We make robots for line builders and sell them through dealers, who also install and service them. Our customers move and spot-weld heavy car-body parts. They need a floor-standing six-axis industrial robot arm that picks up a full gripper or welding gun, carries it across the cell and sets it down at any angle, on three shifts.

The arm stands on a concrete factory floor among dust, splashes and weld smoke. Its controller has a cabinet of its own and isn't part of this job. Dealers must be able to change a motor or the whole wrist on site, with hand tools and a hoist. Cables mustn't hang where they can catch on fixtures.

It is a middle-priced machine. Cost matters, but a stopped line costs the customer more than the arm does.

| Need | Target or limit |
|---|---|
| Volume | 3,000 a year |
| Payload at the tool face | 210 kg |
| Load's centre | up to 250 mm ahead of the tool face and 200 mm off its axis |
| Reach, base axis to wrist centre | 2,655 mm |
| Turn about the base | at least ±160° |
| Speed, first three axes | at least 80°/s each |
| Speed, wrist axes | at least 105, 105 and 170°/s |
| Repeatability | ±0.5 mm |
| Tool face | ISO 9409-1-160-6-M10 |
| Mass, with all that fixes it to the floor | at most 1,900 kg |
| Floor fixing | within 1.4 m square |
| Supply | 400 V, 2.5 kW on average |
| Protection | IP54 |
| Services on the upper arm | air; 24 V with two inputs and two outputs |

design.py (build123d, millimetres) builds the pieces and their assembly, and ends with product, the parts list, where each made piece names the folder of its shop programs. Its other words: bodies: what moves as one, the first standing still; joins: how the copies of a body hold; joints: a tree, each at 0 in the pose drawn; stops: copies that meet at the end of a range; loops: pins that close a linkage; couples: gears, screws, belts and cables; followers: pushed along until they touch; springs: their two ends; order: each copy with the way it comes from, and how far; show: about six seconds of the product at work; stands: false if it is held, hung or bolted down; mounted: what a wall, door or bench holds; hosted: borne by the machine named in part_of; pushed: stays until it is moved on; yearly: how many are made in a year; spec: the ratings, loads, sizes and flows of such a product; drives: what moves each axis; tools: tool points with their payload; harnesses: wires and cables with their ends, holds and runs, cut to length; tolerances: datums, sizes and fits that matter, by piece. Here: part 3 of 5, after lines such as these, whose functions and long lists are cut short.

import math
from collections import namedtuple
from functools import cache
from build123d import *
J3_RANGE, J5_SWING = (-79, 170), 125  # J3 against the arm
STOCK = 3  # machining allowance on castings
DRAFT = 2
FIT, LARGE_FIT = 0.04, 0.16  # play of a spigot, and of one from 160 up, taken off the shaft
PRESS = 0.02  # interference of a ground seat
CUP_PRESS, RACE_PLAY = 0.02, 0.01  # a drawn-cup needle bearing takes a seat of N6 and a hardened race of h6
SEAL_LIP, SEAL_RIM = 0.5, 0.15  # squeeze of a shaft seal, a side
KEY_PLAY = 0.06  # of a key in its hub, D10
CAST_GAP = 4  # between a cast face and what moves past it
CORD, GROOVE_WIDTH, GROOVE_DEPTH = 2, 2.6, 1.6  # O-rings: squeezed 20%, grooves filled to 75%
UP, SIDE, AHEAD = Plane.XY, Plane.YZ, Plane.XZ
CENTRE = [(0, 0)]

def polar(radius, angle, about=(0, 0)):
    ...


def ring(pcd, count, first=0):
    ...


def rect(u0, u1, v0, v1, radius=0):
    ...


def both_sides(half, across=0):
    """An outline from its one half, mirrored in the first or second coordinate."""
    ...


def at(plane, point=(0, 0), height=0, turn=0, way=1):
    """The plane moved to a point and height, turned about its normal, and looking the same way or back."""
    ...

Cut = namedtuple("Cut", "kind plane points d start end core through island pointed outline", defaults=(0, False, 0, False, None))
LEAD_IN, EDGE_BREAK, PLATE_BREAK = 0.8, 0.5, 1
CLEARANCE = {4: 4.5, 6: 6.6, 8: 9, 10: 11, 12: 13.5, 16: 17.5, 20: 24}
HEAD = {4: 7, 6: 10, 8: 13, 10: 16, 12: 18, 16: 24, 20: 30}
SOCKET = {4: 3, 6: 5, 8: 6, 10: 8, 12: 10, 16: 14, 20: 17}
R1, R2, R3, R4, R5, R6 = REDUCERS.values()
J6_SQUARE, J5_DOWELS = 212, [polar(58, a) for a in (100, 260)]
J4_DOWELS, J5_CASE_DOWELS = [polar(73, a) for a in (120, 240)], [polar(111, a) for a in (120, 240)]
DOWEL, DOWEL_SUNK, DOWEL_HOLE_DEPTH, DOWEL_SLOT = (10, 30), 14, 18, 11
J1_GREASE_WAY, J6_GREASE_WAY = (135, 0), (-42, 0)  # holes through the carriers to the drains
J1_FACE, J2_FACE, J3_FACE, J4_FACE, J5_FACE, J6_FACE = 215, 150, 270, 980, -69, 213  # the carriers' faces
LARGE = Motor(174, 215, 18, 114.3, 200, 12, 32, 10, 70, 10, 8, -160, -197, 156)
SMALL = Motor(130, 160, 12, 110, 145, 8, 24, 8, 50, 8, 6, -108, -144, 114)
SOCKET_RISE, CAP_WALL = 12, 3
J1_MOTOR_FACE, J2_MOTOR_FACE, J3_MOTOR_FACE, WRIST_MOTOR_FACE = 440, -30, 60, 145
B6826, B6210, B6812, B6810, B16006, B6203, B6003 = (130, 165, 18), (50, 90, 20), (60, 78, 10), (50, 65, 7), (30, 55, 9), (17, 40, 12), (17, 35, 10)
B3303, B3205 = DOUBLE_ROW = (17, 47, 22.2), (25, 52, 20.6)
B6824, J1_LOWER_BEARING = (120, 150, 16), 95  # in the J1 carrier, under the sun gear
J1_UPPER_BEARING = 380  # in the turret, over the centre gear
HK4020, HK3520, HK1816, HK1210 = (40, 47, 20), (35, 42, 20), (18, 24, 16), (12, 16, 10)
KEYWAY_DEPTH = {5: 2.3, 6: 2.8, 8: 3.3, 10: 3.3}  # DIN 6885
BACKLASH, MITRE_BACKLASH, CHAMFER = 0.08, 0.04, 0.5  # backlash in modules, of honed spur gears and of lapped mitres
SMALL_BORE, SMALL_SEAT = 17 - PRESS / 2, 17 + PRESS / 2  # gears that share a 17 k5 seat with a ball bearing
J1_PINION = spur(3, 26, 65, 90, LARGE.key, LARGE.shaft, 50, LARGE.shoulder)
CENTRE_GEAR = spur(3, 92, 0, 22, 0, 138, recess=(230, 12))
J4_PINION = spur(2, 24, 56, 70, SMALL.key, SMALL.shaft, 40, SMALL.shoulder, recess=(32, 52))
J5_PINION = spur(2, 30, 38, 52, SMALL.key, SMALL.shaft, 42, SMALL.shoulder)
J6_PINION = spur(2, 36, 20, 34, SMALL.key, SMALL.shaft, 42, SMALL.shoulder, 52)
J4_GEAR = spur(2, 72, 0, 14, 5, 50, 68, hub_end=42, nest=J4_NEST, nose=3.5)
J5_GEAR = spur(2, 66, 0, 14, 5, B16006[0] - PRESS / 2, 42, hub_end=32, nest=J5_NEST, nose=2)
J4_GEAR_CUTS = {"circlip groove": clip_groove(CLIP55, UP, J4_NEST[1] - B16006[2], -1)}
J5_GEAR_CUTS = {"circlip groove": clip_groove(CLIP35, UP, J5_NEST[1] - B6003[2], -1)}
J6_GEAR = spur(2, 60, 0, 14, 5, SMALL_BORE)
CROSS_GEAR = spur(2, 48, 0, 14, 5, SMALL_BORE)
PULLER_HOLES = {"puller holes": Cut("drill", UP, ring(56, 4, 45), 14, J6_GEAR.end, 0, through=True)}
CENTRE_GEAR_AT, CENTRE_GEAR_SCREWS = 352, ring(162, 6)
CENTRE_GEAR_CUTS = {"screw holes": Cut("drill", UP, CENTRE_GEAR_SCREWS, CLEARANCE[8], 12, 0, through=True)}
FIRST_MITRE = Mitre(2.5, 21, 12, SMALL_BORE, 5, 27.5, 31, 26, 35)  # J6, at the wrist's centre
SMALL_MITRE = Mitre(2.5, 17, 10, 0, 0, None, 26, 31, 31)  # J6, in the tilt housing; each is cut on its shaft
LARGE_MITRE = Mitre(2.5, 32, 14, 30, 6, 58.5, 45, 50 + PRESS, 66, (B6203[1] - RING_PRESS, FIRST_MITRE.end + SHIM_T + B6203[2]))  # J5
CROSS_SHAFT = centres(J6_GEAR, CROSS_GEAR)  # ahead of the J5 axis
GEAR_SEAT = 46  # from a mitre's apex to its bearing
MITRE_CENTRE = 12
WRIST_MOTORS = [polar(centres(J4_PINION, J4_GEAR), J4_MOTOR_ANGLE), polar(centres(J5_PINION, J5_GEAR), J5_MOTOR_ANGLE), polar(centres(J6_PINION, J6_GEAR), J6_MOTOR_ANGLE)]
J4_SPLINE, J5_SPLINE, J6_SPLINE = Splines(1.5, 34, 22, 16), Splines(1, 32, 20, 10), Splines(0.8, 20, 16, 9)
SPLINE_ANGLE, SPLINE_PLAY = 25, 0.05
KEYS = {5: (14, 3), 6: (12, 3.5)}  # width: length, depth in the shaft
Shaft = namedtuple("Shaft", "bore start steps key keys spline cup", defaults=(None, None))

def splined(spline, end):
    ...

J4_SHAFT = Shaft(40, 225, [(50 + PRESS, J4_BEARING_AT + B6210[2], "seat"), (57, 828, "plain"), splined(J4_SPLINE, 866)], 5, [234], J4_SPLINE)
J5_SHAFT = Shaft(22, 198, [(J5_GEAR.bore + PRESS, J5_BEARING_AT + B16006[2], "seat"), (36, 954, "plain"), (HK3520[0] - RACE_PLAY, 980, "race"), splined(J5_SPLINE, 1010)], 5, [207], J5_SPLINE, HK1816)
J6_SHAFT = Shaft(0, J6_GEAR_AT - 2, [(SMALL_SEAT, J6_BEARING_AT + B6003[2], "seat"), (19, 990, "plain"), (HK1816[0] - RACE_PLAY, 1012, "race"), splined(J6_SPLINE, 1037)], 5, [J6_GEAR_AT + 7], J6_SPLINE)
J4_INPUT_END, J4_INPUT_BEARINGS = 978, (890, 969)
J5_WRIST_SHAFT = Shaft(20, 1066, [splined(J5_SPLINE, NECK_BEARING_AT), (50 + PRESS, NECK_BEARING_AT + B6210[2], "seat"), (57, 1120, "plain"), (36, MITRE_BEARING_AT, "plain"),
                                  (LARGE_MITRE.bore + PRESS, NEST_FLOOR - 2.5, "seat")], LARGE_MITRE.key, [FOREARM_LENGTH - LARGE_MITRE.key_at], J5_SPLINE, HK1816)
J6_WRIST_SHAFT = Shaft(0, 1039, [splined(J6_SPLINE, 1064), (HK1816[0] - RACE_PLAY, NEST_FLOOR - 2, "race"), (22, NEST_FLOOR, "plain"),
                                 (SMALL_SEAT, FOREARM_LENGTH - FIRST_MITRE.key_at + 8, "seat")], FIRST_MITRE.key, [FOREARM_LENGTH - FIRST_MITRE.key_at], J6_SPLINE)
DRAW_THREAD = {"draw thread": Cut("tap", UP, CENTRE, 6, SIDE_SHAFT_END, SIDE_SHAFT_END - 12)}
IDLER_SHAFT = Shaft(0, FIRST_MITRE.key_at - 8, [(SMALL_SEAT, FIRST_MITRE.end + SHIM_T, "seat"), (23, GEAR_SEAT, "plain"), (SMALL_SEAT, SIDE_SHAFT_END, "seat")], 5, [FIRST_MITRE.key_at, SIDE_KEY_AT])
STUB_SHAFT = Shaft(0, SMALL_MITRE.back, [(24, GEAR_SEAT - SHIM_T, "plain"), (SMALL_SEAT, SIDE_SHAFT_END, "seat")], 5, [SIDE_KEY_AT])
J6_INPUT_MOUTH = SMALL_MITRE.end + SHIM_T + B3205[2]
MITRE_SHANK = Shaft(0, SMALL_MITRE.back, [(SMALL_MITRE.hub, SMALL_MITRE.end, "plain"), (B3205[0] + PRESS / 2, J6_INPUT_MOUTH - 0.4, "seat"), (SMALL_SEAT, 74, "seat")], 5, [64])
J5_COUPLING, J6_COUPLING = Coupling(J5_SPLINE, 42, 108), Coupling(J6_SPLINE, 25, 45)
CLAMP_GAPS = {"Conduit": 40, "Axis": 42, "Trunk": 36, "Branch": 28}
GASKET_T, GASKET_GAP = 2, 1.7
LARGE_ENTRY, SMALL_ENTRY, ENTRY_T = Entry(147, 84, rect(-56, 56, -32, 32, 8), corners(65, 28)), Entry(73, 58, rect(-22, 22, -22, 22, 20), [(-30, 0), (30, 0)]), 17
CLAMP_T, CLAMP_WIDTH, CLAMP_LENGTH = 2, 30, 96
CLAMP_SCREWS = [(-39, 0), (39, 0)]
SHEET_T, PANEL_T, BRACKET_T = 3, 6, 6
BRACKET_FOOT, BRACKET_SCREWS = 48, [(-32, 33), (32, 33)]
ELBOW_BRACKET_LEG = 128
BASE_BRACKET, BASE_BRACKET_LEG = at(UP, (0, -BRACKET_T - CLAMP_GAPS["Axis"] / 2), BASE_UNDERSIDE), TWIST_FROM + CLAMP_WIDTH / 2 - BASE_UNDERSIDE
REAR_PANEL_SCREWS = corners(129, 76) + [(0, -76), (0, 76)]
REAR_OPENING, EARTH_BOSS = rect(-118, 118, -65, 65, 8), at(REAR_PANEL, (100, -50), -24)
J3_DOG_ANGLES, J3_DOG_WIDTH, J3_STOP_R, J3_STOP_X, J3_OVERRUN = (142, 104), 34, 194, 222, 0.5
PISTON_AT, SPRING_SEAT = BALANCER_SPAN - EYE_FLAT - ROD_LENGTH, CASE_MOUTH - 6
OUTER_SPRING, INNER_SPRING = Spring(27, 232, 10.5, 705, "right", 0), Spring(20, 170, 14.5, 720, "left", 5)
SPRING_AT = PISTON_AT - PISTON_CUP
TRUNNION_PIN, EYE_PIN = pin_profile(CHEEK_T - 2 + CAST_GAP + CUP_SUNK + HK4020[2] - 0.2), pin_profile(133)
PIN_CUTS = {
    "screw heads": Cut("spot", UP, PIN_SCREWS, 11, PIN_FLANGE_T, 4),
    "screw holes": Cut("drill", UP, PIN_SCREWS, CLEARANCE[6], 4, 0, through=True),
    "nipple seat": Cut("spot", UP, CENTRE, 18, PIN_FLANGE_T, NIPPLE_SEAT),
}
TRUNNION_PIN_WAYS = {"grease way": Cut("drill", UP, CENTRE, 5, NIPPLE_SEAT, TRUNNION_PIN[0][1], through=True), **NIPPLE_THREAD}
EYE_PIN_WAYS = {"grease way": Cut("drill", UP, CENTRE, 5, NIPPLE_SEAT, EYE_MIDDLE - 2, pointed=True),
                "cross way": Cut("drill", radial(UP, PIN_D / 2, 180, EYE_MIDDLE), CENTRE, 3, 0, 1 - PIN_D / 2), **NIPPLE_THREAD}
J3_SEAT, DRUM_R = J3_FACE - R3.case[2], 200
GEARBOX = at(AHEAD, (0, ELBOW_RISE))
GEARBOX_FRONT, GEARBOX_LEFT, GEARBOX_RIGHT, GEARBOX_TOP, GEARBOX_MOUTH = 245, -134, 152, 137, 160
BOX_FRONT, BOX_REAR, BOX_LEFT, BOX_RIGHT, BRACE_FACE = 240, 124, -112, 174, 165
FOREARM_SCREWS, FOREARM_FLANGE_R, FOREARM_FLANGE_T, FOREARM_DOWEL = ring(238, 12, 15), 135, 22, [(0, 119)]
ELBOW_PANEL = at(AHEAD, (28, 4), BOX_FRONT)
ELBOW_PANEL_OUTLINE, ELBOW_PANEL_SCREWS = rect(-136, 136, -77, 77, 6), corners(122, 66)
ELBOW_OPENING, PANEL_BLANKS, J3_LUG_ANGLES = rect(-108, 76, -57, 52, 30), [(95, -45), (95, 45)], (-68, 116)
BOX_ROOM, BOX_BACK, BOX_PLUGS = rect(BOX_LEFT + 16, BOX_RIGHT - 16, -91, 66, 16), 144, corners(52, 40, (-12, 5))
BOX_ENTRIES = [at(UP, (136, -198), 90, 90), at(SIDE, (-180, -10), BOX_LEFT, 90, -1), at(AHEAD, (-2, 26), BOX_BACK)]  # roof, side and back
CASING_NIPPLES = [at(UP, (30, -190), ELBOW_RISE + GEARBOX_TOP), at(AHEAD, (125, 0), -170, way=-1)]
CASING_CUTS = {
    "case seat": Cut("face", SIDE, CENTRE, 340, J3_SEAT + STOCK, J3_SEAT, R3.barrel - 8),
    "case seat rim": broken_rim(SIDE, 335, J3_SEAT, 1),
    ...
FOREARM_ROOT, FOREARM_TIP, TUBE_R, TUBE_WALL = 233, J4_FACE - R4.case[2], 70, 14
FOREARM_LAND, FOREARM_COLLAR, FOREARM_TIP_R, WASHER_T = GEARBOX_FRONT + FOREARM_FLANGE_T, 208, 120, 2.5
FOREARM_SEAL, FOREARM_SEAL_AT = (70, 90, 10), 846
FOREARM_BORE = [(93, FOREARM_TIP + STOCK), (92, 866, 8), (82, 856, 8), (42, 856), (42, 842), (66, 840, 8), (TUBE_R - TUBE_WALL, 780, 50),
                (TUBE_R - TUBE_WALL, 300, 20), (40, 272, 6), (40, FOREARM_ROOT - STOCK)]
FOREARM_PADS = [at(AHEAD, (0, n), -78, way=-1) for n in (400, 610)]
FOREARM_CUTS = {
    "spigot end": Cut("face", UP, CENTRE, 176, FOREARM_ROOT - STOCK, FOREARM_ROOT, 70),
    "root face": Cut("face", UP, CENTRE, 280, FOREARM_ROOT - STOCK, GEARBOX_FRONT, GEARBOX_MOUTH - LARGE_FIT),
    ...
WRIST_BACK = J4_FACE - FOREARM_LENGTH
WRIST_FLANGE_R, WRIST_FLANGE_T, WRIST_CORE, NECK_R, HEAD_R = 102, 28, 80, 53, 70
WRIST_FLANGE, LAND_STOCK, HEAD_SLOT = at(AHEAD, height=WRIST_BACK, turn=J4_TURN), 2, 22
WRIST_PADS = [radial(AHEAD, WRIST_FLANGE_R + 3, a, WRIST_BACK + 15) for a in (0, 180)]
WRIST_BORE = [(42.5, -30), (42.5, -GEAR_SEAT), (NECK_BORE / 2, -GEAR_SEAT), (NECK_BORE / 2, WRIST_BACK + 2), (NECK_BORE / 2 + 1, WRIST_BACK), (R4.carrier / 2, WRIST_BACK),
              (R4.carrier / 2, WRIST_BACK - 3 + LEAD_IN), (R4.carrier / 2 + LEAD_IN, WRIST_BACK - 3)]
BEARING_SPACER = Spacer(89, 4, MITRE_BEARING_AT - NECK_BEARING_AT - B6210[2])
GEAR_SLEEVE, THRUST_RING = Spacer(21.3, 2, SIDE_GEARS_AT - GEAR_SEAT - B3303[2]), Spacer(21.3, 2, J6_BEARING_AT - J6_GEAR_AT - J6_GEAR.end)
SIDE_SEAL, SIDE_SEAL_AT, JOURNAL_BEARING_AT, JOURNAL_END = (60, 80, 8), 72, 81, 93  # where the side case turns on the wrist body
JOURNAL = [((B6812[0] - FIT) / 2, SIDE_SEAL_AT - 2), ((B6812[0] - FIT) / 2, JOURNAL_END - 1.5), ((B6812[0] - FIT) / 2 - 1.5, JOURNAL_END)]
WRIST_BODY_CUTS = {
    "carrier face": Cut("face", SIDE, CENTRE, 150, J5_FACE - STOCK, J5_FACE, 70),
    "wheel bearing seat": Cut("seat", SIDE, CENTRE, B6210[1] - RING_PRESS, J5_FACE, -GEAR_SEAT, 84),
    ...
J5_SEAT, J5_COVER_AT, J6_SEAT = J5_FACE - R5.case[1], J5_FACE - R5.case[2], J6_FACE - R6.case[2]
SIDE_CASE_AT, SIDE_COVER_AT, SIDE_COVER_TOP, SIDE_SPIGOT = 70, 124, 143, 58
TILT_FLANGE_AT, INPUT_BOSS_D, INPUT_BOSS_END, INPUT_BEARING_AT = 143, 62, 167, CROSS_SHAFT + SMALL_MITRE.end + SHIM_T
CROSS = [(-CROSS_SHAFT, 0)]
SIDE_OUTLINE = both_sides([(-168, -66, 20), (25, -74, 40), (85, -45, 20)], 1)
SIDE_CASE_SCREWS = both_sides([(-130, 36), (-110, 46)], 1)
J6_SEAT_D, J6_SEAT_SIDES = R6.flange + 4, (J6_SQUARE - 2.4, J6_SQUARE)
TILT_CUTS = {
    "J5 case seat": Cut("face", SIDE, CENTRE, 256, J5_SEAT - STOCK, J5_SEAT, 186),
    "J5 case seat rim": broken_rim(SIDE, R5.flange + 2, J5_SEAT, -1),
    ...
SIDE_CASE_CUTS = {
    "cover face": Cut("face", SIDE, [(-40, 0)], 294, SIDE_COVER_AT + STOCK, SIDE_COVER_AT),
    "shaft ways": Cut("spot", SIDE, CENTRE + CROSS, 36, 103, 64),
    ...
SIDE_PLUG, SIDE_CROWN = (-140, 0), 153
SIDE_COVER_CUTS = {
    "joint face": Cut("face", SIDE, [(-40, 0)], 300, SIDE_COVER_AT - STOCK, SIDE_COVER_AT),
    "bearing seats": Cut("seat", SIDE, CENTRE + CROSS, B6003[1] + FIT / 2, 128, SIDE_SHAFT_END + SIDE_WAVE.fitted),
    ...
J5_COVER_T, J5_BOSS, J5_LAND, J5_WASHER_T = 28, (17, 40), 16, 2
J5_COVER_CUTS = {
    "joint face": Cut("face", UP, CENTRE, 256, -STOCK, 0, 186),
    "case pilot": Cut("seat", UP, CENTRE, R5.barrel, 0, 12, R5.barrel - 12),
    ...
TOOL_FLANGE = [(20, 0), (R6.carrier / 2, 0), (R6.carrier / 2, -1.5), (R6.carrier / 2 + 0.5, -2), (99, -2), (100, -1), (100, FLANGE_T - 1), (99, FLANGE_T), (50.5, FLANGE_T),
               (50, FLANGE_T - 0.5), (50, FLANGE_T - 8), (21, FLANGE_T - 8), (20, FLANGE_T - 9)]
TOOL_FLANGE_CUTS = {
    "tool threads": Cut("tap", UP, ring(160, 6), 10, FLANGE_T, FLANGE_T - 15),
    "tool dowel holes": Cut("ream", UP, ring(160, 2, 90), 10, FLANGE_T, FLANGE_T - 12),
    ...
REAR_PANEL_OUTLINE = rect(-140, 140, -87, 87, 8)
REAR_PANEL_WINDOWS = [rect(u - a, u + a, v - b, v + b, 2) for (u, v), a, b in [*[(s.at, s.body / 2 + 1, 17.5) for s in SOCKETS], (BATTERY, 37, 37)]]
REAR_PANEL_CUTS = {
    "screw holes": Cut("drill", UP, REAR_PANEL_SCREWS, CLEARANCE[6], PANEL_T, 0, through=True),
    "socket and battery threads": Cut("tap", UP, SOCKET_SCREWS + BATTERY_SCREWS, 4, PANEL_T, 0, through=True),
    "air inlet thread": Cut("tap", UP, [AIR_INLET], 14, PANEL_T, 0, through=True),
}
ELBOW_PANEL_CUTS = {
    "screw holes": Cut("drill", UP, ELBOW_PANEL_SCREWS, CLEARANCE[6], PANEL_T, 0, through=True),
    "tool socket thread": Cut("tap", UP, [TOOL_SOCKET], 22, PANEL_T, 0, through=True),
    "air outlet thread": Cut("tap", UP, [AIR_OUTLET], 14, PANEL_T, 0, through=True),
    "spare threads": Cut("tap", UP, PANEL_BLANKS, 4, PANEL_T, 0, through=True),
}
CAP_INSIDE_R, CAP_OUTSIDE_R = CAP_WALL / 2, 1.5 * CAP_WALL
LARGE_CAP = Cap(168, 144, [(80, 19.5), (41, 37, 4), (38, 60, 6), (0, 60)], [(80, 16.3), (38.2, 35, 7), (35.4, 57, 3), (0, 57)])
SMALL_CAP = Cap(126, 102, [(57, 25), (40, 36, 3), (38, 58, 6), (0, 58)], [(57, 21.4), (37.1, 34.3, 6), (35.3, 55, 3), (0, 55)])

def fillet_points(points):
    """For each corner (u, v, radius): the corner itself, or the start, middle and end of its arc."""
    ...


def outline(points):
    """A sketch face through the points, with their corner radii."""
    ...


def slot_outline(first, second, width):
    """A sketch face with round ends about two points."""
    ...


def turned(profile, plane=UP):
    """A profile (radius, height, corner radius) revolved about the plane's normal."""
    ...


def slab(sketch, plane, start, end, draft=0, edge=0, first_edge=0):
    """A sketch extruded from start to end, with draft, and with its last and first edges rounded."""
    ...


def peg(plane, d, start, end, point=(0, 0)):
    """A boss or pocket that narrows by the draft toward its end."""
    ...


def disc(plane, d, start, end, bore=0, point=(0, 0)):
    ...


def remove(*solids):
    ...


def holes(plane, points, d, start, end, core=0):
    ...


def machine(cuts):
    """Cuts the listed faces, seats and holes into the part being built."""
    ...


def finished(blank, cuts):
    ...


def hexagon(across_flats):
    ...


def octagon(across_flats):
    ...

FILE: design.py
def make_trunnion_pin():
    return finished(turned(TRUNNION_PIN), PIN_CUTS | TRUNNION_PIN_WAYS)


def make_eye_pin():
    return finished(turned(EYE_PIN), PIN_CUTS | EYE_PIN_WAYS)


def fitted_length(spring):
    return SPRING_SEAT - SPRING_AT - 2 * spring.step


def coil_spring(spring):
    return disc(UP, spring.outer, 0, fitted_length(spring), spring.outer - 2 * spring.wire)


def make_outer_spring():
    return coil_spring(OUTER_SPRING)


def make_inner_spring():
    return coil_spring(INNER_SPRING)


# ================================================================ elbow casing and forearm
@cache
def casing_casting():
    with BuildPart() as casing:
        add(turned([(0, J3_MOTOR_FACE - STOCK), (121, J3_MOTOR_FACE - STOCK), (122, 64), (176, 150, 20), (178, 172), (DRUM_R, 172, 4), (DRUM_R, J3_SEAT - 3, 3), (168, J3_SEAT - 3),
                    (167, J3_SEAT + STOCK), (0, J3_SEAT + STOCK)], SIDE))
        add(slab(rect(BOX_LEFT, BOX_RIGHT, -105, 90, 10), AHEAD, BOX_REAR, BOX_FRONT, edge=3, first_edge=8))  # cable box
        add(slab([(GEARBOX_LEFT, -136, 14), (BOX_LEFT + 2, -180), (92, -180), (92, -140), (GEARBOX_RIGHT, -22, 30), (GEARBOX_RIGHT, GEARBOX_TOP, 24), (GEARBOX_LEFT, GEARBOX_TOP, 14)], GEARBOX, 148, 238, edge=8, first_edge=2))
        add(turned([(0, 214), (FOREARM_FLANGE_R + 1, 214, 6), (FOREARM_FLANGE_R, GEARBOX_FRONT + STOCK), (0, GEARBOX_FRONT + STOCK)], GEARBOX))
        add([slab(rect(-64, 64, -64, 64, 12), at(GEARBOX, m), WRIST_MOTOR_FACE - STOCK, 152) for m in WRIST_MOTORS])
        # two braces lead the gearbox's load straight to the drum; the outer one runs out on the gearbox's side wall
        add(slab([(-160, 60), (-160, 209), (-120, 209, 40), (-10, 160), (-10, 60)], SIDE, 126, 156, first_edge=4))
        add(slab([(-161, 70), (-161, 150, 30), (-205, 200, 8), (-205, 220, 8), (-162, 220), (-162, 334, 5), (-146, 334, 6), (-118, 212, 80), (-14, 166), (-14, 70)], SIDE, 147, BRACE_FACE))
        add(slab([(-160, 60), (-160, 209), (-135, 209, 20), (-50, 108), (-50, 60)], SIDE, 60, 84, edge=4, first_edge=4))
        loft([SIDE.offset(-95) * outline(rect(-215, -128, -108, -92, 6)), SIDE.offset(173) * outline([(-215, -108, 6), (-75, -180, 6), (-60, -92, 6), (-215, -92, 6)])])  # keel
        add(disc(CASING_NIPPLES[1], 26, -30, 0))
        add([slab(both_sides([(180, -42), (DRUM_R + 20, -22, 6)], 1), at(SIDE, turn=a), 174, J3_SEAT - 5) for a in J3_LUG_ANGLES])  # lugs on the flange's rim
        dog = turned(rect(J3_STOP_R - J3_DOG_WIDTH / 2, J3_STOP_R + J3_DOG_WIDTH / 2, 176, J3_STOP_X + J3_DOG_WIDTH / 2, 3), SIDE)
        add(dog & slab([(0, 0), *[polar(2 * DRUM_R, a) for a in J3_DOG_ANGLES]], SIDE, 0, J3_FACE))  # dog of the J3 stop
        remove(turned([(0, 50), (54, 50), (54, 90), (118, 90, 10), (156, 150, 10), (156, 172, 5), (R3.barrel / 2 - STOCK, 172), (R3.barrel / 2 - STOCK, 210), (0, 210)], SIDE))
        remove(slab(BOX_ROOM, AHEAD, BOX_BACK, BOX_FRONT - 20) - turned([(0, 40), (110, 40), (174, 144), (174, 200), (0, 200)], SIDE))
        remove(slab(ELBOW_OPENING, ELBOW_PANEL, -21, 1))
        remove(slab([(GEARBOX_LEFT + 12, -124, 24), (84, -124, 12), (GEARBOX_RIGHT - 14, -18, 20), (GEARBOX_RIGHT - 14, GEARBOX_TOP - 14, 12), (GEARBOX_LEFT + 12, GEARBOX_TOP - 14, 24)], GEARBOX, 161, 220, edge=4, first_edge=3))
        holes(GEARBOX, CENTRE, GEARBOX_MOUTH - 2 * STOCK, 210, 250)
        holes(GEARBOX, WRIST_MOTORS, 100, 140, 170)
        remove(*[slab(SMALL_ENTRY.window, seat, -depth, 1) for seat, depth in zip(BOX_ENTRIES, (42, 18, 22))])
    return casing.part


def make_elbow_casing():
    return finished(casing_casting(), CASING_CUTS)


def forearm_casting():
    root, heads, tip = GEARBOX_FRONT - STOCK, FOREARM_LAND + STOCK, FOREARM_TIP + STOCK
    with BuildPart() as forearm:
        add(turned([(83, FOREARM_ROOT - STOCK), (84, root), (FOREARM_FLANGE_R, root), (FOREARM_FLANGE_R, heads, 3), (98, heads, 8), (76, 305, 60), (TUBE_R, 360, 200),
                    (TUBE_R, 778, 15), (80, 792, 10), (80, 830, 15), (FOREARM_TIP_R, 868, 12), (FOREARM_TIP_R, tip), *FOREARM_BORE]))
        add([slab(rect(-28, 28, -24, 24, 8), pad, -18, 0, edge=3) for pad in FOREARM_PADS])  # equipment pads
    return forearm.part


def make_forearm():
    return finished(forearm_casting(), FOREARM_CUTS)


# ================================================================ wrist
def wrist_body_casting():
    back, heads = WRIST_BACK - 3 - STOCK, WRIST_BACK + WRIST_FLANGE_T
    with BuildPart() as body:
        add(turned([(0, back), (WRIST_FLANGE_R, back), (WRIST_FLANGE_R - 1, heads + 6, 6), (66, heads + 20, 20), (NECK_R, -215, 60), (NECK_R, 0), (0, 0)], AHEAD))
        add(turned([(0, J5_FACE - STOCK), (HEAD_R, J5_FACE - STOCK), (HEAD_R - 3, 62, 10), (34, 62, 4), (33, JOURNAL_END + STOCK), (0, JOURNAL_END + STOCK)], at(SIDE, turn=180)))
        add([slab(rect(-11, 11, -30, 30, 8), pad, -14, 0) for pad in WRIST_PADS])
        with BuildSketch(WRIST_FLANGE.offset(WRIST_FLANGE_T + LAND_STOCK)):  # slots for the screw heads
            for k in range(3):
                first, second, *_, last = R4.carrier_holes[6 * k:6 * k + 6]
                SlotArc(Edge.make_three_point_arc(first, second, last), HEAD_SLOT)
        extrude(amount=50, mode=Mode.SUBTRACT)
        remove(disc(AHEAD, WRIST_CORE, back, 0), turned([(0, -80), (43, -80), (43, GEAR_SEAT, 3), (18, GEAR_SEAT), (18, 100), (0, 100)], at(SIDE, turn=180)))
    return body.part


def make_wrist_body():
    with BuildPart() as body:
        add(wrist_body_casting())
        remove(turned([(0, WRIST_BORE[0][1]), *WRIST_BORE, (110, WRIST_BORE[-1][1]), (110, WRIST_BACK - 10), (0, WRIST_BACK - 10)], AHEAD))
        machine(WRIST_BODY_CUTS)
        remove(turned([*JOURNAL[1:], (40, JOURNAL_END), (40, JOURNAL[1][1])], SIDE))  # lead-in for the seal's lip
    return body.part


def spacer(size):
    return disc(UP, size.d, 0, size.length, size.d - 2 * size.wall)


def make_bearing_spacer():
    return spacer(BEARING_SPACER)


def make_gear_sleeve():
    return spacer(GEAR_SLEEVE)


def make_thrust_ring():
    return spacer(THRUST_RING)

def tilt_casting():
    with BuildPart() as tilt:
        with BuildSketch(AHEAD.offset(TILT_FLANGE_AT)):
            Circle(J6_SEAT_D / 2)
            Rectangle(*J6_SEAT_SIDES, mode=Mode.INTERSECT)
        extrude(amount=J6_SEAT + STOCK - TILT_FLANGE_AT)
        # the neck is a wedge, which clears the wrist body at both ends of J5
        add(slab(both_sides([(-75, -11, 8), (-110, -61, 14), (-150, -66)], 1), SIDE, -104, SIDE_CASE_AT - 2, first_edge=4))
        remove(*[disc(Plane((0, 0, 0), (1, 0, 0), (0, *polar(1, side * J5_SWING))), 2 * (NECK_R + CAST_GAP), 0, 200) for side in (-1, 1)])
        add(turned([(0, J5_SEAT - STOCK), (R5.flange / 2 + 1, J5_SEAT - STOCK), (R5.flange / 2, -76, 8), (0, -76)], SIDE))
        add([disc(SIDE, 20, 60, SIDE_CASE_AT + STOCK, point=p) for p in SIDE_CASE_SCREWS])
        remove(turned([(0, -125), (R5.barrel / 2 - STOCK, -125), (R5.barrel / 2 - STOCK, -74), (84, -72), (83, -65), (0, -65)], SIDE))
        remove(disc(AHEAD, R6.barrel - 2 * STOCK, J6_SEAT - 8, 170))
        add(disc(AHEAD, INPUT_BOSS_D, TILT_FLANGE_AT, INPUT_BOSS_END + STOCK))
        remove(turned([(0, -60), (25, -60, 12), (25, 80), (0, 80)], at(SIDE, CROSS[0])), disc(AHEAD, 40, CROSS_SHAFT, 170))
    return tilt.part


def make_tilt_housing():
    return finished(tilt_casting(), TILT_CUTS)


def side_case_casting():
    with BuildPart() as case:
        add(slab(SIDE_OUTLINE, SIDE, SIDE_COVER_AT + STOCK, SIDE_CASE_AT + 2, DRAFT, edge=4))
        add([peg(SIDE, SIDE_SPIGOT + 2 * STOCK, 80, GEAR_SEAT - STOCK, CROSS[0]), peg(SIDE, 112, 80, SIDE_CASE_AT - STOCK, CROSS[0])])
        remove(slab([(40, -200), (40, -139.4), (J6_SQUARE / 2 + 0.8, -141.5), (J6_SQUARE / 2 + 0.8, -200)], UP, -90, 90))  # clears the J6 flange
        remove(peg(SIDE, 128, 130, 102), peg(SIDE, 108, 130, 111, CROSS[0]), slab(rect(-134, 0, -53, 53, 14), SIDE, 130, 102, DRAFT), slab(rect(-132, -52, -27, 27, 20), SIDE, 103, 80, DRAFT))
        remove(slab(rect(-99, -50, -51, 51, 12), SIDE, 103, 81, DRAFT))
        remove(peg(SIDE, 72, 60, JOURNAL_END + 2), peg(SIDE, 38, 40, 66, CROSS[0]))
    return case.part


def make_side_case():
    return finished(side_case_casting(), SIDE_CASE_CUTS)


def side_cover_casting():
    with BuildPart() as cover:
        add(slab(SIDE_OUTLINE, SIDE, SIDE_COVER_AT - STOCK, SIDE_COVER_TOP, DRAFT, edge=4))
        loft([SIDE.offset(x) * outline(both_sides([(front, -wide, 10), (back, 12 - wide, 10)], 1)) for x, front, back, wide in ((SIDE_COVER_TOP - 1, -52, 60, 56), (SIDE_CROWN, -22, 46, 44))], ruled=True)
        remove(peg(SIDE, 130, 118, 128), peg(SIDE, 108, 118, 128, CROSS[0]))
    return cover.part


def make_side_cover():
    return finished(side_cover_casting(), SIDE_COVER_CUTS)


def j5_cover_casting():
    r = R5.flange / 2
    return turned([(0, J5_BOSS[0]), (14, J5_BOSS[0]), (17, 20), (95, 20, 4), (97, -STOCK), (r + 3.5, -STOCK), (r + 2.5, J5_COVER_T - 2, 2), (98, J5_COVER_T - 2), (16, J5_COVER_T + 3, 4), (14, J5_BOSS[1], 2), (0, J5_BOSS[1])])


def make_j5_cover():
    return finished(j5_cover_casting(), J5_COVER_CUTS)


def make_tool_flange():
    return finished(turned(TOOL_FLANGE), TOOL_FLANGE_CUTS)


# ================================================================ gears and shafts
def half_tooth(module, teeth, radius, backlash, angle=20):
    """Half the angle, in degrees, that an involute tooth takes at a radius."""
    pitch, pressure = module * teeth / 2, math.radians(angle)
    here = math.acos(min(1, pitch * math.cos(pressure) / radius))
    return math.degrees((math.pi * module - backlash) / (4 * pitch) + math.tan(pressure) - pressure - math.tan(here) + here)


def keyway(bore, width, start, end):
    half = (width + KEY_PLAY) / 2
    return slab(rect(0, bore / 2 + KEYWAY_DEPTH[width], -half, half), UP, start, end)


def spur_gear(gear):
    pitch, step = gear.module * gear.teeth / 2, 360 / gear.teeth
    root, base = pitch - 1.25 * gear.module, pitch * math.cos(math.radians(20))
    radii = (root, max(root, base), pitch, pitch + gear.module)
    flanks = [[[polar(r, k * step + s * half_tooth(gear.module, gear.teeth, r, BACKLASH * gear.module)) for r in radii] for s in (-1, 1)] for k in range(gear.teeth)]
    edges = []
    for (rising, falling), (following, _) in zip(flanks, flanks[1:] + flanks[:1]):
        edges += [Edge.make_three_point_arc(*flank[1:]) for flank in (rising, falling)] + [Edge.make_line(*flank[:2]) for flank in (rising, falling) if root < base]
        edges += [Edge.make_line(rising[-1], falling[-1]), Edge.make_line(falling[0], following[0])]
    with BuildPart() as part:
        add(turned([(min(r, root - 1), z) for r, z in gear.blank]))
        if gear.key:
            remove(keyway(gear.bore, gear.key, -1, 100))
        extrude(UP.offset(gear.start) * Face(Wire(edges), [Wire.make_circle(root - 2)]), gear.end - gear.start, dir=(0, 0, 1))
    return part.part


def make_j1_pinion():
    return spur_gear(J1_PINION)


def make_centre_gear():
    return finished(spur_gear(CENTRE_GEAR), CENTRE_GEAR_CUTS)


def make_j4_pinion():
    return spur_gear(J4_PINION)


def make_j5_pinion():
    return spur_gear(J5_PINION)


def make_j6_pinion():
    return spur_gear(J6_PINION)


def make_j4_gear():
    return finished(spur_gear(J4_GEAR), J4_GEAR_CUTS)


def make_j5_gear():
    return finished(spur_gear(J5_GEAR), J5_GEAR_CUTS)


def make_j6_gear():
    return finished(spur_gear(J6_GEAR), PULLER_HOLES)


def make_cross_gear():
    return finished(spur_gear(CROSS_GEAR), PULLER_HOLES)


def mitre_cone(gear):
    return gear.module * gear.teeth / math.sqrt(2)


def on_cone(gear, height, scale=1):
    """Radius and z of a point that stands so high above the pitch cone at the teeth's large end, scaled toward the apex."""
    return (mitre_cone(gear) + height) * scale / math.sqrt(2), (mitre_cone(gear) - height) * scale / math.sqrt(2)


def mitre_flank(gear):
    """One side of a tooth gap at the large end, from root to tip: height above the pitch cone, and half width. It is an involute from the second point on."""
    cone, teeth, flank = mitre_cone(gear), gear.teeth * math.sqrt(2), []
    for k in range(10):
        radius = cone + (0.2 * k - 0.7) * gear.module
        u, v = polar(radius, 180 / teeth - half_tooth(gear.module, teeth, radius, MITRE_BACKLASH * gear.module))
        flank.append((u - cone, v))
    return [(-1.25 * gear.module, flank[0][1]), *flank]


def mitre_rim(gear):
    """The turned outline of the toothed rim, from the toe to the back; the crown is flattened."""
    cone, tip, crown, root = mitre_cone(gear), gear.module, 0.8 * gear.module, -1.4 * gear.module
    small, heel = 1 - gear.face / cone, on_cone(gear, root)
    return [on_cone(gear, root, small), on_cone(gear, tip, small), on_cone(gear, tip, (cone + crown) / (cone + tip)), on_cone(gear, crown), heel, (heel[0] - 0.5, gear.back)]


def mitre_blank(gear, shaft=None):
    rim, bore, hub = mitre_rim(gear), gear.bore / 2, gear.hub / 2
    face = rim[0][1]
    if shaft:  # the hollow of its face is bored from a short centre hole
        return [(0, face + 3.4), (MITRE_CENTRE / 2, face + 1.2), (MITRE_CENTRE / 2, face), *rim, *shaft_profile(shaft)[1:]]
    mouth = [(bore, face + CHAMFER), (bore + CHAMFER, face)]
    if gear.nest:  # it has a bearing on its hub, and one in its face
        r, floor = gear.nest[0] / 2, gear.nest[1]
        mouth = [(bore, floor), (r, floor), (r, face + CHAMFER), (r + CHAMFER, face)]
    return [*mouth, *rim, (hub, gear.back), (hub, gear.end - CHAMFER), (hub - CHAMFER, gear.end), (bore + CHAMFER, gear.end), (bore, gear.end - CHAMFER)]


def mitre_gap(gear, scale):
    """The section of a tooth gap with its rounded root, scaled toward the apex."""
    root, *involute = mitre_flank(gear)
    half = [(p.X, p.Y) for p in fillet_points([(root[0], 0), (*root, 0.38 * gear.module), involute[0]])[1]] + involute
    left, right = [[Vector(on_cone(gear, h, scale)[0], side * w * scale, on_cone(gear, h, scale)[1]) for h, w in half] for side in (-1, 1)]
    flanks = [edge for flank in (left, right) for edge in (Edge.make_three_point_arc(*flank[:3]), Edge.make_line(*flank[2:4]), Edge.make_spline(flank[3:]))]
    return Face(Wire([Edge.make_line(left[0], right[0]), *flanks, Edge.make_line(left[-1], right[-1])]))


def mitre_gear(gear, shaft=None):
    with BuildPart() as part:
        add(turned(mitre_blank(gear, shaft)))
        gap = loft([mitre_gap(gear, scale) for scale in (0.97 - gear.face / mitre_cone(gear), 1.03)], ruled=True, mode=Mode.PRIVATE)
        remove(*[Rot(0, 0, (k + 0.5) * 360 / gear.teeth) * gap for k in range(gear.teeth)])
        if shaft:
            key_slots(key_diameter(shaft), shaft.key, shaft.keys)
        else:
            remove(keyway(gear.bore, gear.key, 0, gear.end))
    return part.part


def make_large_mitre_gear():
    return mitre_gear(LARGE_MITRE)


def make_first_mitre_gear():
    return mitre_gear(FIRST_MITRE)


def make_small_mitre_gear():
    return mitre_gear(SMALL_MITRE, MITRE_SHANK)


def key_seat(d, width, along):
    """The floor of a shaft's keyway."""
    return at(SIDE, (0, along), d / 2 - KEYS[width][1], 90)


def key_slots(d, width, places):
    for along in places:
        remove(key_seat(d, width, along).location * make_key(width))


def spline_flanks(spline, hub):
    """Root, pitch and tip point of each flank of the shaft's teeth, or of the room for them in the hub."""
    m, pitch = spline.module, spline.module * spline.teeth / 2
    radii, play = ((pitch - m / 2, pitch, pitch + 1.15 * m), 0) if hub else ((pitch - 1.25 * m, pitch, pitch + m), SPLINE_PLAY)
    return [[polar(r, 360 * k / spline.teeth + s * half_tooth(m, spline.teeth, r, play, SPLINE_ANGLE)) for r in radii[::-s]] for k in range(spline.teeth) for s in (-1, 1)]


def spline_section(spline, hub=False):
    flanks = spline_flanks(spline, hub)
    return Face(Wire([edge for flank, following in zip(flanks, flanks[1:] + flanks[:1]) for edge in (Edge.make_three_point_arc(*flank), Edge.make_line(flank[-1], following[0]))]))


def spline_mouth(spline, z, way):
    """The chamfer at a splined bore's mouth, from the face inward."""
    pitch, m = spline.module * spline.teeth / 2, spline.module
    return [(pitch + 1.5 * m, z), (pitch - m / 2 - 0.1, z + way * (2 * m + 0.1))]


def spline_span(shaft):
    """The shaft's splined end, where the teeth end, and where the neck ends."""
    end, way = (shaft.start, 1) if shaft.steps[0][2] == "spline" else (shaft.steps[-1][1], -1)
    return end, end + way * shaft.spline.length, end + way * (shaft.spline.length + shaft.spline.neck)


def shaft_profile(shaft):
    """Each step but the largest has a lead-in; that of a race rises straight from the spline."""
    largest, start, points = shaft.steps.index(max(shaft.steps)), shaft.start, []
    for k, (d, end, kind) in enumerate(shaft.steps):
        r, c = d / 2, shaft.spline.module if kind == "spline" else (d - splined(shaft.spline, end)[0]) / 2 if kind == "race" and shaft.spline else CHAMFER
        points += [(r - c, start), (r, start + c)] if k < largest else [(r, start)]
        points += [(r, end - c), (r - c, end)] if k > largest else [(r, end)]
        start = end
    return [(shaft.bore / 2, shaft.start), *dict.fromkeys((round(r, 4), z) for r, z in points), (shaft.bore / 2, start)]


def shaft_cuts(shaft):
    (end, teeth, neck), spline = spline_span(shaft), shaft.spline
    cuts = {"neck": Cut("face", UP, CENTRE, max(shaft.steps)[0] + 2, teeth, neck, spline.module * (spline.teeth - 3))}
    if shaft.cup:
        cuts["needle bearing seat"] = Cut("seat", UP, CENTRE, shaft.cup[1] - CUP_PRESS, end, end + math.copysign(shaft.cup[2] + 1, neck - end), shaft.bore)
    return cuts


def drive_shaft(shaft):
    with BuildPart() as part:
        add(turned(shaft_profile(shaft)))
        if shaft.spline:
            machine(shaft_cuts(shaft))
            end, teeth, _ = spline_span(shaft)
            remove(slab(Face(Wire.make_circle(40), [spline_section(shaft.spline).outer_wire()]), UP, end, teeth))
        key_slots(key_diameter(shaft), shaft.key, shaft.keys)
    return part.part


def key_diameter(shaft):
    return next(round(d) for d, end, _ in shaft.steps if end > shaft.keys[0])


def make_j4_shaft():
    return drive_shaft(J4_SHAFT)


def make_j5_shaft():
    return drive_shaft(J5_SHAFT)


def make_j6_shaft():
    return drive_shaft(J6_SHAFT)


def make_j5_wrist_shaft():
    return drive_shaft(J5_WRIST_SHAFT)


def make_j6_wrist_shaft():
    return drive_shaft(J6_WRIST_SHAFT)


def make_idler_shaft():
    return finished(drive_shaft(IDLER_SHAFT), DRAW_THREAD)


def make_stub_shaft():
    return finished(mitre_gear(SMALL_MITRE, STUB_SHAFT), DRAW_THREAD)


def coupling_blank(size):
    r, length = size.d / 2, size.length
    return [*spline_mouth(size.spline, 0, 1)[::-1], (r - CHAMFER, 0), (r, CHAMFER), (r, length - CHAMFER), (r - CHAMFER, length), *spline_mouth(size.spline, length, -1)]


def coupling(size):
    with BuildPart() as part:
        add(turned(coupling_blank(size)))
        remove(slab(spline_section(size.spline, hub=True), UP, 0, size.length))
    return part.part


def make_j5_coupling():
    return coupling(J5_COUPLING)


def make_j6_coupling():
    return coupling(J6_COUPLING)


# ================================================================ sheet metal and mouldings
def cable_clamp(gap):
    t, inner, half = CLAMP_T, gap / 2, CLAMP_LENGTH / 2
    under, over = [(inner, gap, t), (inner, 0, 2 * t), (half, 0)], [(half, t), (inner + t, t, t), (inner + t, gap + t, 2 * t)]
    with BuildPart() as clamp:
        extrude(AHEAD * outline(both_sides(under + over)), CLAMP_WIDTH / 2, both=True)
        holes(UP, CLAMP_SCREWS, CLEARANCE[6], 0, t)
    return clamp.part


def make_conduit_clamp():
    return cable_clamp(CLAMP_GAPS["Conduit"])


def make_axis_clamp():
    return cable_clamp(CLAMP_GAPS["Axis"])


def make_trunk_clamp():
    return cable_clamp(CLAMP_GAPS["Trunk"])


def make_branch_clamp():
    return cable_clamp(CLAMP_GAPS["Branch"])


def bracket_seat(leg):
    """Where the clamp sits on a bracket."""
    return at(AHEAD, (0, leg - CLAMP_WIDTH / 2), -BRACKET_T, 180, -1)


def bracket_cuts(leg):
    """The base's bracket is screwed from under the bottom cover, so its foot is tapped."""
    kind, d = ("tap", 6) if leg == BASE_BRACKET_LEG else ("drill", CLEARANCE[6])
    return {"clamp threads": Cut("tap", bracket_seat(leg), CLAMP_SCREWS, 6, 0, -BRACKET_T, through=True), "foot": Cut(kind, UP, BRACKET_SCREWS, d, 0, BRACKET_T, through=True)}


def bracket(leg):
    t = BRACKET_T
    with BuildPart() as part:
        extrude(SIDE * outline([(0, 0, 2 * t), (BRACKET_FOOT, 0), (BRACKET_FOOT, t), (t, t, t), (t, leg), (0, leg)]), CLAMP_LENGTH / 2, both=True)
        machine(bracket_cuts(leg))
    return part.part


def make_base_bracket():
    return bracket(BASE_BRACKET_LEG)


def make_elbow_bracket():
    return bracket(ELBOW_BRACKET_LEG)


def make_rear_panel():
    with BuildPart() as panel:
        extrude(outline(REAR_PANEL_OUTLINE), PANEL_T)
        extrude([outline(window) for window in REAR_PANEL_WINDOWS], PANEL_T, mode=Mode.SUBTRACT)
        machine(REAR_PANEL_CUTS)
    return panel.part


def make_elbow_panel():
    with BuildPart() as panel:
        extrude(outline(ELBOW_PANEL_OUTLINE), PANEL_T)
        machine(ELBOW_PANEL_CUTS)
    return panel.part


def gasket(rim, opening, screws):
    with BuildPart() as sheet:
        extrude(outline(rim), GASKET_T)
        extrude(outline(opening), GASKET_T, mode=Mode.SUBTRACT)
        holes(UP, screws, CLEARANCE[6], 0, GASKET_T)
    return sheet.part


def make_rear_gasket():
    return gasket(REAR_PANEL_OUTLINE, REAR_OPENING, REAR_PANEL_SCREWS)


def make_elbow_gasket():
    return gasket(ELBOW_PANEL_OUTLINE, ELBOW_OPENING, ELBOW_PANEL_SCREWS)


def cap_form(crown, skirt, flange, foot, corner, root):
    """A crown on an eight-sided skirt with rounded corners, which rises with the radius root from a flange at the height foot."""
    with BuildPart() as form:
        add(turned([(0, 0), (crown[0][0], 0), *crown]) & slab(octagon(skirt), UP, 0, crown[-1][1] + 1, DRAFT))
        flats = form.faces().filter_by(GeomType.PLANE).filter_by(Plane.XY, reverse=True)
        fillet([e for e in form.edges() if e in flats.edges() and e.center().Z > 1], corner)
        add(slab(octagon(flange), UP, foot - CAP_WALL, foot))
        fillet(next(f for f in form.faces().filter_by(Plane.XY) if f.inner_wires()).inner_wires().edges(), root)
    return form.part


def cap_hollow(size):
    return cap_form(size.inside, size.skirt - 2 * CAP_WALL, size.flange, 0, CAP_INSIDE_R, CAP_OUTSIDE_R)


def encoder_cap(size, motor):
    with BuildPart() as cap:
        add(cap_form(size.outside, size.skirt, size.flange, CAP_WALL, CAP_OUTSIDE_R, CAP_INSIDE_R))
        remove(cap_hollow(size))
        holes(UP, ring(motor.cap_pcd, 4, 45), CLEARANCE[4], 0, CAP_WALL)
    return cap.part


def make_large_motor_cap():
    return encoder_cap(LARGE_CAP, LARGE)


def make_small_motor_cap():
    return encoder_cap(SMALL_CAP, SMALL)


# ================================================================ bought reducers
def reducer_inside(r):
    """The case's bore and its pins' radius; where the seal, the first bearing, the discs and the second bearing start, and the end."""
    bore, start, length = (r.barrel + r.carrier) / 2, r.case[0], r.case[3] - r.case[0]
    return bore, (bore - r.carrier) / 6, [round(start + f * length) for f in (0, 0.12, 0.34, 0.74, 1)]


def carrier_posts(r, play, start, end):
    half = math.degrees(math.atan2(*r.carrier_holes[0][::-1])) - 9 if r.bolt_through else 32
    rim = disc(UP, r.carrier - 10 + 2 * play, start, end, r.bore + 22 - 2 * play)
    return [rim & slab([(0, 0), polar(400, a + half - play), polar(400, a + 120 - half + play)], UP, start, end) for a in (0, 120, 240)]


def carrier_o_ring(r):
    """It lies outside screws that come from the grease, and inside screws that come from the open."""
    if r.bolt_through:
        return (2 * HEAD_R if r is R5 else r.carrier) - 6
    return round(2 * math.hypot(*r.carrier_holes[0])) - 18


def carrier_land(r):
    """Where the heads of the screws through a carrier bear."""
    return r.length - max(13, r.carrier_screw + 1)


def case_o_ring(r):
    return r.barrel + 4.4


def o_ring_groove(mean, face, way):
    holes(UP, CENTRE, mean + GROOVE_WIDTH, face, face + way * GROOVE_DEPTH, mean - GROOVE_WIDTH)


def dowel_slot(centre, toward, face):
    along = (Vector(toward) - Vector(centre)).normalized() * (DOWEL_SLOT - DOWEL[0] - FIT) / 2
    remove(slab(slot_outline(Vector(centre) - along, Vector(centre) + along, DOWEL[0] + FIT), UP, face, face + DOWEL_HOLE_DEPTH))


def dowel_holes(points, face):
    holes(UP, points[:1], DOWEL[0] + FIT, face, face + DOWEL_HOLE_DEPTH)
    dowel_slot(points[1], points[0], face)


def make_reducer_case(r):
    bore, pin, (_, _, first, last, _) = reducer_inside(r)
    start, front, back, end = r.case
    with BuildPart() as case:
        add(turned(rect(bore / 2, (r.barrel - LARGE_FIT) / 2, start, end, 0.6)))
        add(turned(rect(bore / 2 + 1, r.flange / 2, front, back, 0.6)))
        if r is R6:
            Box(J6_SQUARE, J6_SQUARE, 300, mode=Mode.INTERSECT)
        with BuildSketch(UP.offset(first + 1)):
            with PolarLocations(bore / 2, 40):
                Circle(pin)
        extrude(amount=last - first - 2)
        holes(UP, r.case_holes, r.case_screw if r.case_way is None else CLEARANCE[r.case_screw], front, back)
        o_ring_groove(case_o_ring(r), back, -1)
        if r is R5:
            dowel_holes(J5_CASE_DOWELS, front)
        if r.case_way:
            holes(UP, r.case_holes, HEAD[r.case_screw] + 1, front, front + r.case_screw + 1)
    return case.part


def make_reducer_carrier(r):
    _, _, (_, _, first, last, _) = reducer_inside(r)
    with BuildPart() as carrier:
        add(turned(rect(r.bore / 2, (r.carrier - FIT) / 2, 0, r.length)))
        remove(disc(UP, r.carrier, first, last), disc(UP, r.carrier, 0, 4, r.carrier - LARGE_FIT))
        add(carrier_posts(r, 0, first, last))
        holes(UP, ring(2 * r.crank, 3), r.crank * 0.4, 2, r.length - 2)
        holes(UP, ring(2 * r.crank, 3), 2 * (r.crank - r.sun) + 2, r.gears_at - 1, r.gears_at + 12)
        o_ring_groove(carrier_o_ring(r), 0, 1)
        if r.bolt_through:
            holes(UP, r.carrier_holes, CLEARANCE[r.carrier_screw], 0, r.length)
            holes(UP, r.carrier_holes, HEAD[r.carrier_screw] + 1, carrier_land(r), r.length)
        else:
            holes(UP, r.carrier_holes, r.carrier_screw, 0, 25)
        if r is R1:
            holes(UP, CENTRE, B6824[1], J1_LOWER_BEARING, r.length)
            holes(UP, [J1_GREASE_WAY], 12, 0, first)
        if r is R4:
            dowel_holes(J4_DOWELS, 0)
            holes(UP, CENTRE, B6810[1], 0, J4_FACE - J4_INPUT_BEARINGS[1])
            holes(UP, CENTRE, B6810[1], J4_FACE - J4_INPUT_BEARINGS[0] - B6810[2], r.length)
        if r is R5:
            add(disc(UP, B6210[1] - FIT, -3, 0, 80))
            for centre in J5_DOWELS:  # its spigot is a close fit, so both slots point at the axis
                dowel_slot(centre, (0, 0), 0)
        if r is R6:
            holes(UP, CENTRE, INPUT_BOSS_D + 4, last, r.length)
            holes(UP, [J6_GREASE_WAY], 6, 0, r.length)
    return carrier.part


def make_reducer_disc(r):
    bore, pin, (_, _, first, last, _) = reducer_inside(r)
    thick = (last - first) / 2 - 1
    with BuildPart() as wheel:
        with BuildSketch():
            Circle(bore / 2 - pin - 0.3)
            with PolarLocations(bore / 2, 39):
                Circle(2 * pin, mode=Mode.SUBTRACT)
            Circle(r.bore / 2, mode=Mode.SUBTRACT)
            with PolarLocations(r.crank, 3):
                Circle(r.crank * 0.27, mode=Mode.SUBTRACT)
        extrude(amount=thick)
        remove(*carrier_posts(r, 2, 0, thick))
    return wheel.part


def disc_places(r):
    _, _, (_, _, first, last, _) = reducer_inside(r)
    return [Pos(0, 0, first + 0.5), Pos(0, 0, (first + last) / 2 + 0.5)]


def make_reducer_crank(r):
    _, _, (_, _, first, last, _) = reducer_inside(r)
    with BuildPart() as crank:
        add(disc(UP, r.crank * 0.4 - 0.1, 2, r.length - 2))
        add(disc(UP, r.crank * 0.54 - 0.1, first + 0.5, last - 0.5))
        add(disc(UP, 2 * (r.crank - r.sun) - 0.6, r.gears_at, r.gears_at + 10))
    return crank.part


def make_reducer_bearing(r):
    bore, _, (_, start, first, _, _) = reducer_inside(r)
    return turned(rect(r.carrier / 2 + 0.05, bore / 2 - 0.02, 0, first - start, 1))


def bearing_places(r):
    _, _, (_, start, _, last, _) = reducer_inside(r)
    return [Pos(0, 0, start), Pos(0, 0, last)]


def make_reducer_seal(r):
    bore, _, (start, end, *_) = reducer_inside(r)
    return make_seal(r.carrier, bore, end - start - 1)


def make_j1_input():
    """The hollow sun gear stands on a shoulder on its lower bearing, and carries the upper one on another; both meshes lie between the two."""
    flange, lower, upper = CENTRE_GEAR_AT - J1_FACE, J1_LOWER_BEARING + B6824[2], J1_UPPER_BEARING - J1_FACE
    bore, journal, spigot, seat, rim = 57, B6824[0] / 2, (CENTRE_GEAR.bore - FIT) / 2, (B6826[0] + PRESS) / 2, 92
    with BuildPart() as gear:
        add(turned([(bore, J1_LOWER_BEARING), (journal, J1_LOWER_BEARING), (journal, lower), (journal + 4, lower), (journal + 4, R1.gears_at), (R1.sun, R1.gears_at), (R1.sun, flange - 10),
                    (rim, flange - 10), (rim, flange), (spigot, flange), (spigot, upper), (seat, upper), (seat, upper + B6826[2]), (bore, upper + B6826[2])]))
        holes(UP, CENTRE_GEAR_SCREWS, 8, flange - 10, flange)
    return gear.part


def make_motor_input(r, length):
    """The input gear that goes on a large motor's shaft."""
    with BuildPart() as gear:
        add(turned([(LARGE.shaft / 2, LARGE.shoulder), (25, LARGE.shoulder), (25, 80), (r.sun, 88), (r.sun, length), (7.5, length), (7.5, 94), (4.5, 94), (4.5, 72), (LARGE.shaft / 2, 72)]))
        remove(keyway(LARGE.shaft, LARGE.key, 0, 70))
    return gear.part


def make_j4_input():
    """The hollow input gear runs on two bearings in the carrier; its splined hub is the track of the forearm's seal."""
    mouth, floor, hub = J4_SHAFT.steps[-1][1] - 28, J4_SHAFT.steps[-1][1] + 2, FOREARM_SEAL[0] / 2
    (rear, front), end, tube, cup, bore = J4_INPUT_BEARINGS, J4_INPUT_END, B6810[0] / 2, (HK3520[1] - CUP_PRESS) / 2, 19.5
    lead = spline_mouth(J4_SPLINE, mouth, 1)
    with BuildPart() as gear:
        add(turned([(bore, floor), (lead[1][0], floor), *lead[::-1], (hub - 1, mouth), (hub, mouth + 3), (hub, floor + 5), (R4.sun, floor + 5), (R4.sun, rear), (tube, rear), (tube, front + B6810[2]),
                    (R4.sun, front + B6810[2]), (R4.sun, end), (cup + LEAD_IN, end), (cup, end - LEAD_IN), (cup, end - HK3520[2] - 1), (bore, end - HK3520[2] - 1)]))
        remove(slab(spline_section(J4_SPLINE, hub=True), UP, mouth, floor))
    return gear.part


def make_j5_input():
    gear, end = LARGE_MITRE, R5.length - J5_FACE - 1
    steps = [(gear.bore + PRESS, gear.end, "seat"), (36, gear.end + 4, "plain"), (2 * R5.sun, end, "plain"), (HK1210[0] - RACE_PLAY, end + HK1210[2] + 0.5, "race")]
    return drive_shaft(Shaft(0, gear.key_at - 9, steps, gear.key, [gear.key_at]))


def make_j6_input():
    """The sun gear's hub is keyed on the small mitre's shank, and closes on its bearing."""
    floor, end, bore, hub = MITRE_SHANK.steps[-1][1] + 2, J6_FACE - CROSS_SHAFT - 1, SMALL_BORE / 2, SMALL_MITRE.hub / 2
    with BuildPart() as gear:
        add(turned([(0, floor), (bore, floor), (bore, J6_INPUT_MOUTH + CHAMFER), (bore + CHAMFER, J6_INPUT_MOUTH), (hub, J6_INPUT_MOUTH), (hub, floor + 4), (R6.sun, floor + 8), (R6.sun, end), (0, end)]))
        remove(keyway(SMALL_BORE, MITRE_SHANK.key, J6_INPUT_MOUTH, floor))
    return gear.part


# ================================================================ bought motors
def motor_inside(m):
    """The bore for the stator, and where the stack ends and the brake starts."""
    return m.square - 24, -0.68 * m.length, -0.76 * m.length


def motor_o_ring(m):
    return m.spigot + 6


def make_motor_frame(m):
    bore, _, _ = motor_inside(m)
    with BuildPart() as frame:
        with BuildSketch():
            Rectangle(m.square, m.square)
            Circle(m.pcd / 2 + m.screw + 3, mode=Mode.INTERSECT)
        extrude(amount=-m.flange)
        for start, end, relief in ((0, 0.2, 0), (0.2, 0.66, 1), (0.66, 1, 0)):  # front shield, stack, brake housing
            with BuildSketch(UP.offset(-start * m.length)):
                RegularPolygon(m.square / 2 - relief, 8, major_radius=False, rotation=22.5)
            extrude(amount=(start - end) * m.length)
        add(turned([(0, 0), ((m.spigot - FIT) / 2, 0), ((m.spigot - FIT) / 2, 3.5), (m.spigot / 2 - 0.5, 4), (0, 4)]))
        add([disc(AHEAD, d, -m.square / 2 + 2, -m.square / 2 - SOCKET_RISE, point=(0, z)) for d, z in ((26, m.power), (15, m.encoder))])
        holes(UP, CENTRE, bore, -m.flange, 8 - m.length)
        holes(UP, CENTRE, m.shaft + 8.1, 5, -m.length)
        o_ring_groove(motor_o_ring(m), 0, -1)
        holes(UP, ring(m.pcd, 4, 45), CLEARANCE[m.screw], 0, -m.flange)
        holes(UP, ring(m.cap_pcd, 4, 45), 4, -m.length, 10 - m.length)
    return frame.part


def make_motor_stator(m):
    bore, end, _ = motor_inside(m)
    return turned(rect(0.3 * bore, bore / 2 - 0.02, -m.flange - 4, end, 8))


def make_motor_rotor(m):
    bore, end, _ = motor_inside(m)
    shaft, journal, magnets = (m.shaft - PRESS) / 2, m.shaft / 2 + 4, 0.3 * bore - 1
    with BuildPart() as rotor:
        add(turned([(0, -m.length - 18), (5, -m.length - 18), (5, 1 - m.length), (journal, 1 - m.length), (journal, end + 10), (magnets, end + 10), (magnets, -m.flange - 14),
                    (journal, -m.flange - 14), (journal, m.shoulder), (shaft, m.shoulder), (shaft, m.tip - 1), (shaft - 1, m.tip), (0, m.tip)]))
        with BuildSketch(at(SIDE, (0, (m.shoulder + m.tip) / 2), shaft - 3, 90)):
            SlotOverall(m.tip - m.shoulder - 10, m.key - 0.02)
        extrude(amount=6)
        holes(UP, CENTRE, m.end_screw, m.tip, m.tip - 22)
    return rotor.part


def make_motor_brake(m):
    bore, _, start = motor_inside(m)
    return turned([(m.shaft / 2 + 4.5, start), (bore / 2 - 8, start), (bore / 2 - 8, start - 10), (bore / 2 - 0.02, start - 10), (bore / 2 - 0.02, 8 - m.length), (m.shaft / 2 + 4.5, 8 - m.length)])


def make_encoder():
    return turned([(5.2, 0), (30, 0), (30, 34, 3), (0, 34), (0, 20), (5.2, 20)])


# ================================================================ bought small parts
def ball_rows(size):
    d, outer, width = size
    rows = (0.27, 0.73) if size in DOUBLE_ROW else (0.5,)
    return (d + outer) / 4, min(0.14 * (outer - d), 0.34 * width / len(rows)), [f * width for f in rows]


def make_bearing_ring(size, outer):
    pitch, ball, rows = ball_rows(size)
    with BuildPart() as part:
        with BuildSketch(Plane.XZ):
            add(outline(rect(pitch + 0.6 * ball, size[1] / 2, 0, size[2]) if outer else rect(size[0] / 2, pitch - 0.6 * ball, 0, size[2])))
            with Locations(*[(pitch, z) for z in rows]):
                Circle(ball + 0.05, mode=Mode.SUBTRACT)
        revolve(axis=Axis.Z)
    return part.part


def make_bearing_cage(size):
    """One row of balls in its cage."""
    pitch, ball, _ = ball_rows(size)
    with BuildPart() as cage:
        add(disc(at(UP, turn=180 / int(1.8 * pitch / ball)), 2 * pitch + 0.6 * ball, -0.4 * ball, 0.4 * ball, 2 * pitch - 0.6 * ball))
        with PolarLocations(pitch, int(1.8 * pitch / ball)):
            Sphere(ball)
    return cage.part

def make_bearing_envelope(size):
    return turned(rect(size[0] / 2 + 0.02, size[1] / 2, 0, size[2], 0.5))


def make_seal(d, outer, width):
    """As moulded: the lip is smaller than its shaft, and the rim larger than its bore."""
    r, h = d / 2 - SEAL_LIP, (outer - d) / 2 + SEAL_LIP + SEAL_RIM
    return turned([(r + a * h, b * width) for a, b in ((0.2, 0), (1, 0), (1, 1), (0.75, 1), (0.75, 0.3), (0.35, 0.3), (0.35, 0.95), (0.2, 0.95), (0, 0.72), (0.2, 0.3))])


def make_o_ring(mean):
    with BuildPart() as part:
        Torus(mean / 2, CORD / 2)
    return part.part


def make_wave_washer(size):
    swing = (size.fitted - size.t) / 2
    rims = [Edge.make_spline([(*polar(d / 2, a), swing + polar(swing, size.waves * a)[0]) for a in range(0, 360, 5)], periodic=True) for d in (size.inner, size.outer)]
    with BuildPart() as washer:
        extrude(Face.make_surface_from_curves(*rims), size.t, dir=(0, 0, 1))
    return washer.part


def make_circlip(size):
    outer = size.groove / 2
    reach, across = outer - size.lug + size.hole, size.gap / 2 + size.hole
    turn = math.asin(across / reach)
    with BuildPart() as clip:
        with BuildSketch() as flat:
            Circle(outer + size.b)
            with Locations((0, -0.2 * size.b)):
                Circle(outer - 0.8 * size.b, mode=Mode.SUBTRACT)  # the ring thins towards its lugs
            with Locations(Location((0, 0, 0), (0, 0, math.degrees(turn)))):
                with Locations((-size.gap / 4, -outer)):
                    Rectangle(2 * size.hole + size.gap / 2, 2 * size.lug)
            mirror(about=Plane.YZ)
            Circle(outer, mode=Mode.INTERSECT)
            Rectangle(size.gap, 2 * outer, align=(Align.CENTER, Align.MAX), mode=Mode.SUBTRACT)
            fillet(flat.vertices(), 0.2 * size.b)
            with Locations(*[(side * across, -reach * math.cos(turn)) for side in (-1, 1)]):
                Circle(size.hole / 2, mode=Mode.SUBTRACT)  # for the pliers
        extrude(amount=size.t)
    return clip.part


@cache
def make_key(width):
    with BuildPart() as key:
        with BuildSketch():
            SlotOverall(KEYS[width][0], width)
        extrude(amount=width)
    return key.part


@cache
def make_screw(d, length):
    with BuildPart() as screw:
        add(turned([(0, -length), (d / 2 - 0.6, -length), (d / 2, 0.6 - length), (d / 2, 0), (HEAD[d] / 2, 0), (HEAD[d] / 2, 0.9 * d), (HEAD[d] / 2 - 0.09 * d, d), (0, d)]))
        remove(slab(hexagon(SOCKET[d]), UP, 0.45 * d, d))
    return screw.part


def make_nut(d, across_flats, height):
    with BuildPart() as nut:
        extrude(outline(hexagon(across_flats)), height)
        holes(UP, CENTRE, d, 0, height)
    return nut.part


def make_dowel(d, length):
    return turned([(0, 0), (0.4 * d, 0), (d / 2, d / 10), (d / 2, length - d / 10), (0.4 * d, length), (0, length)])
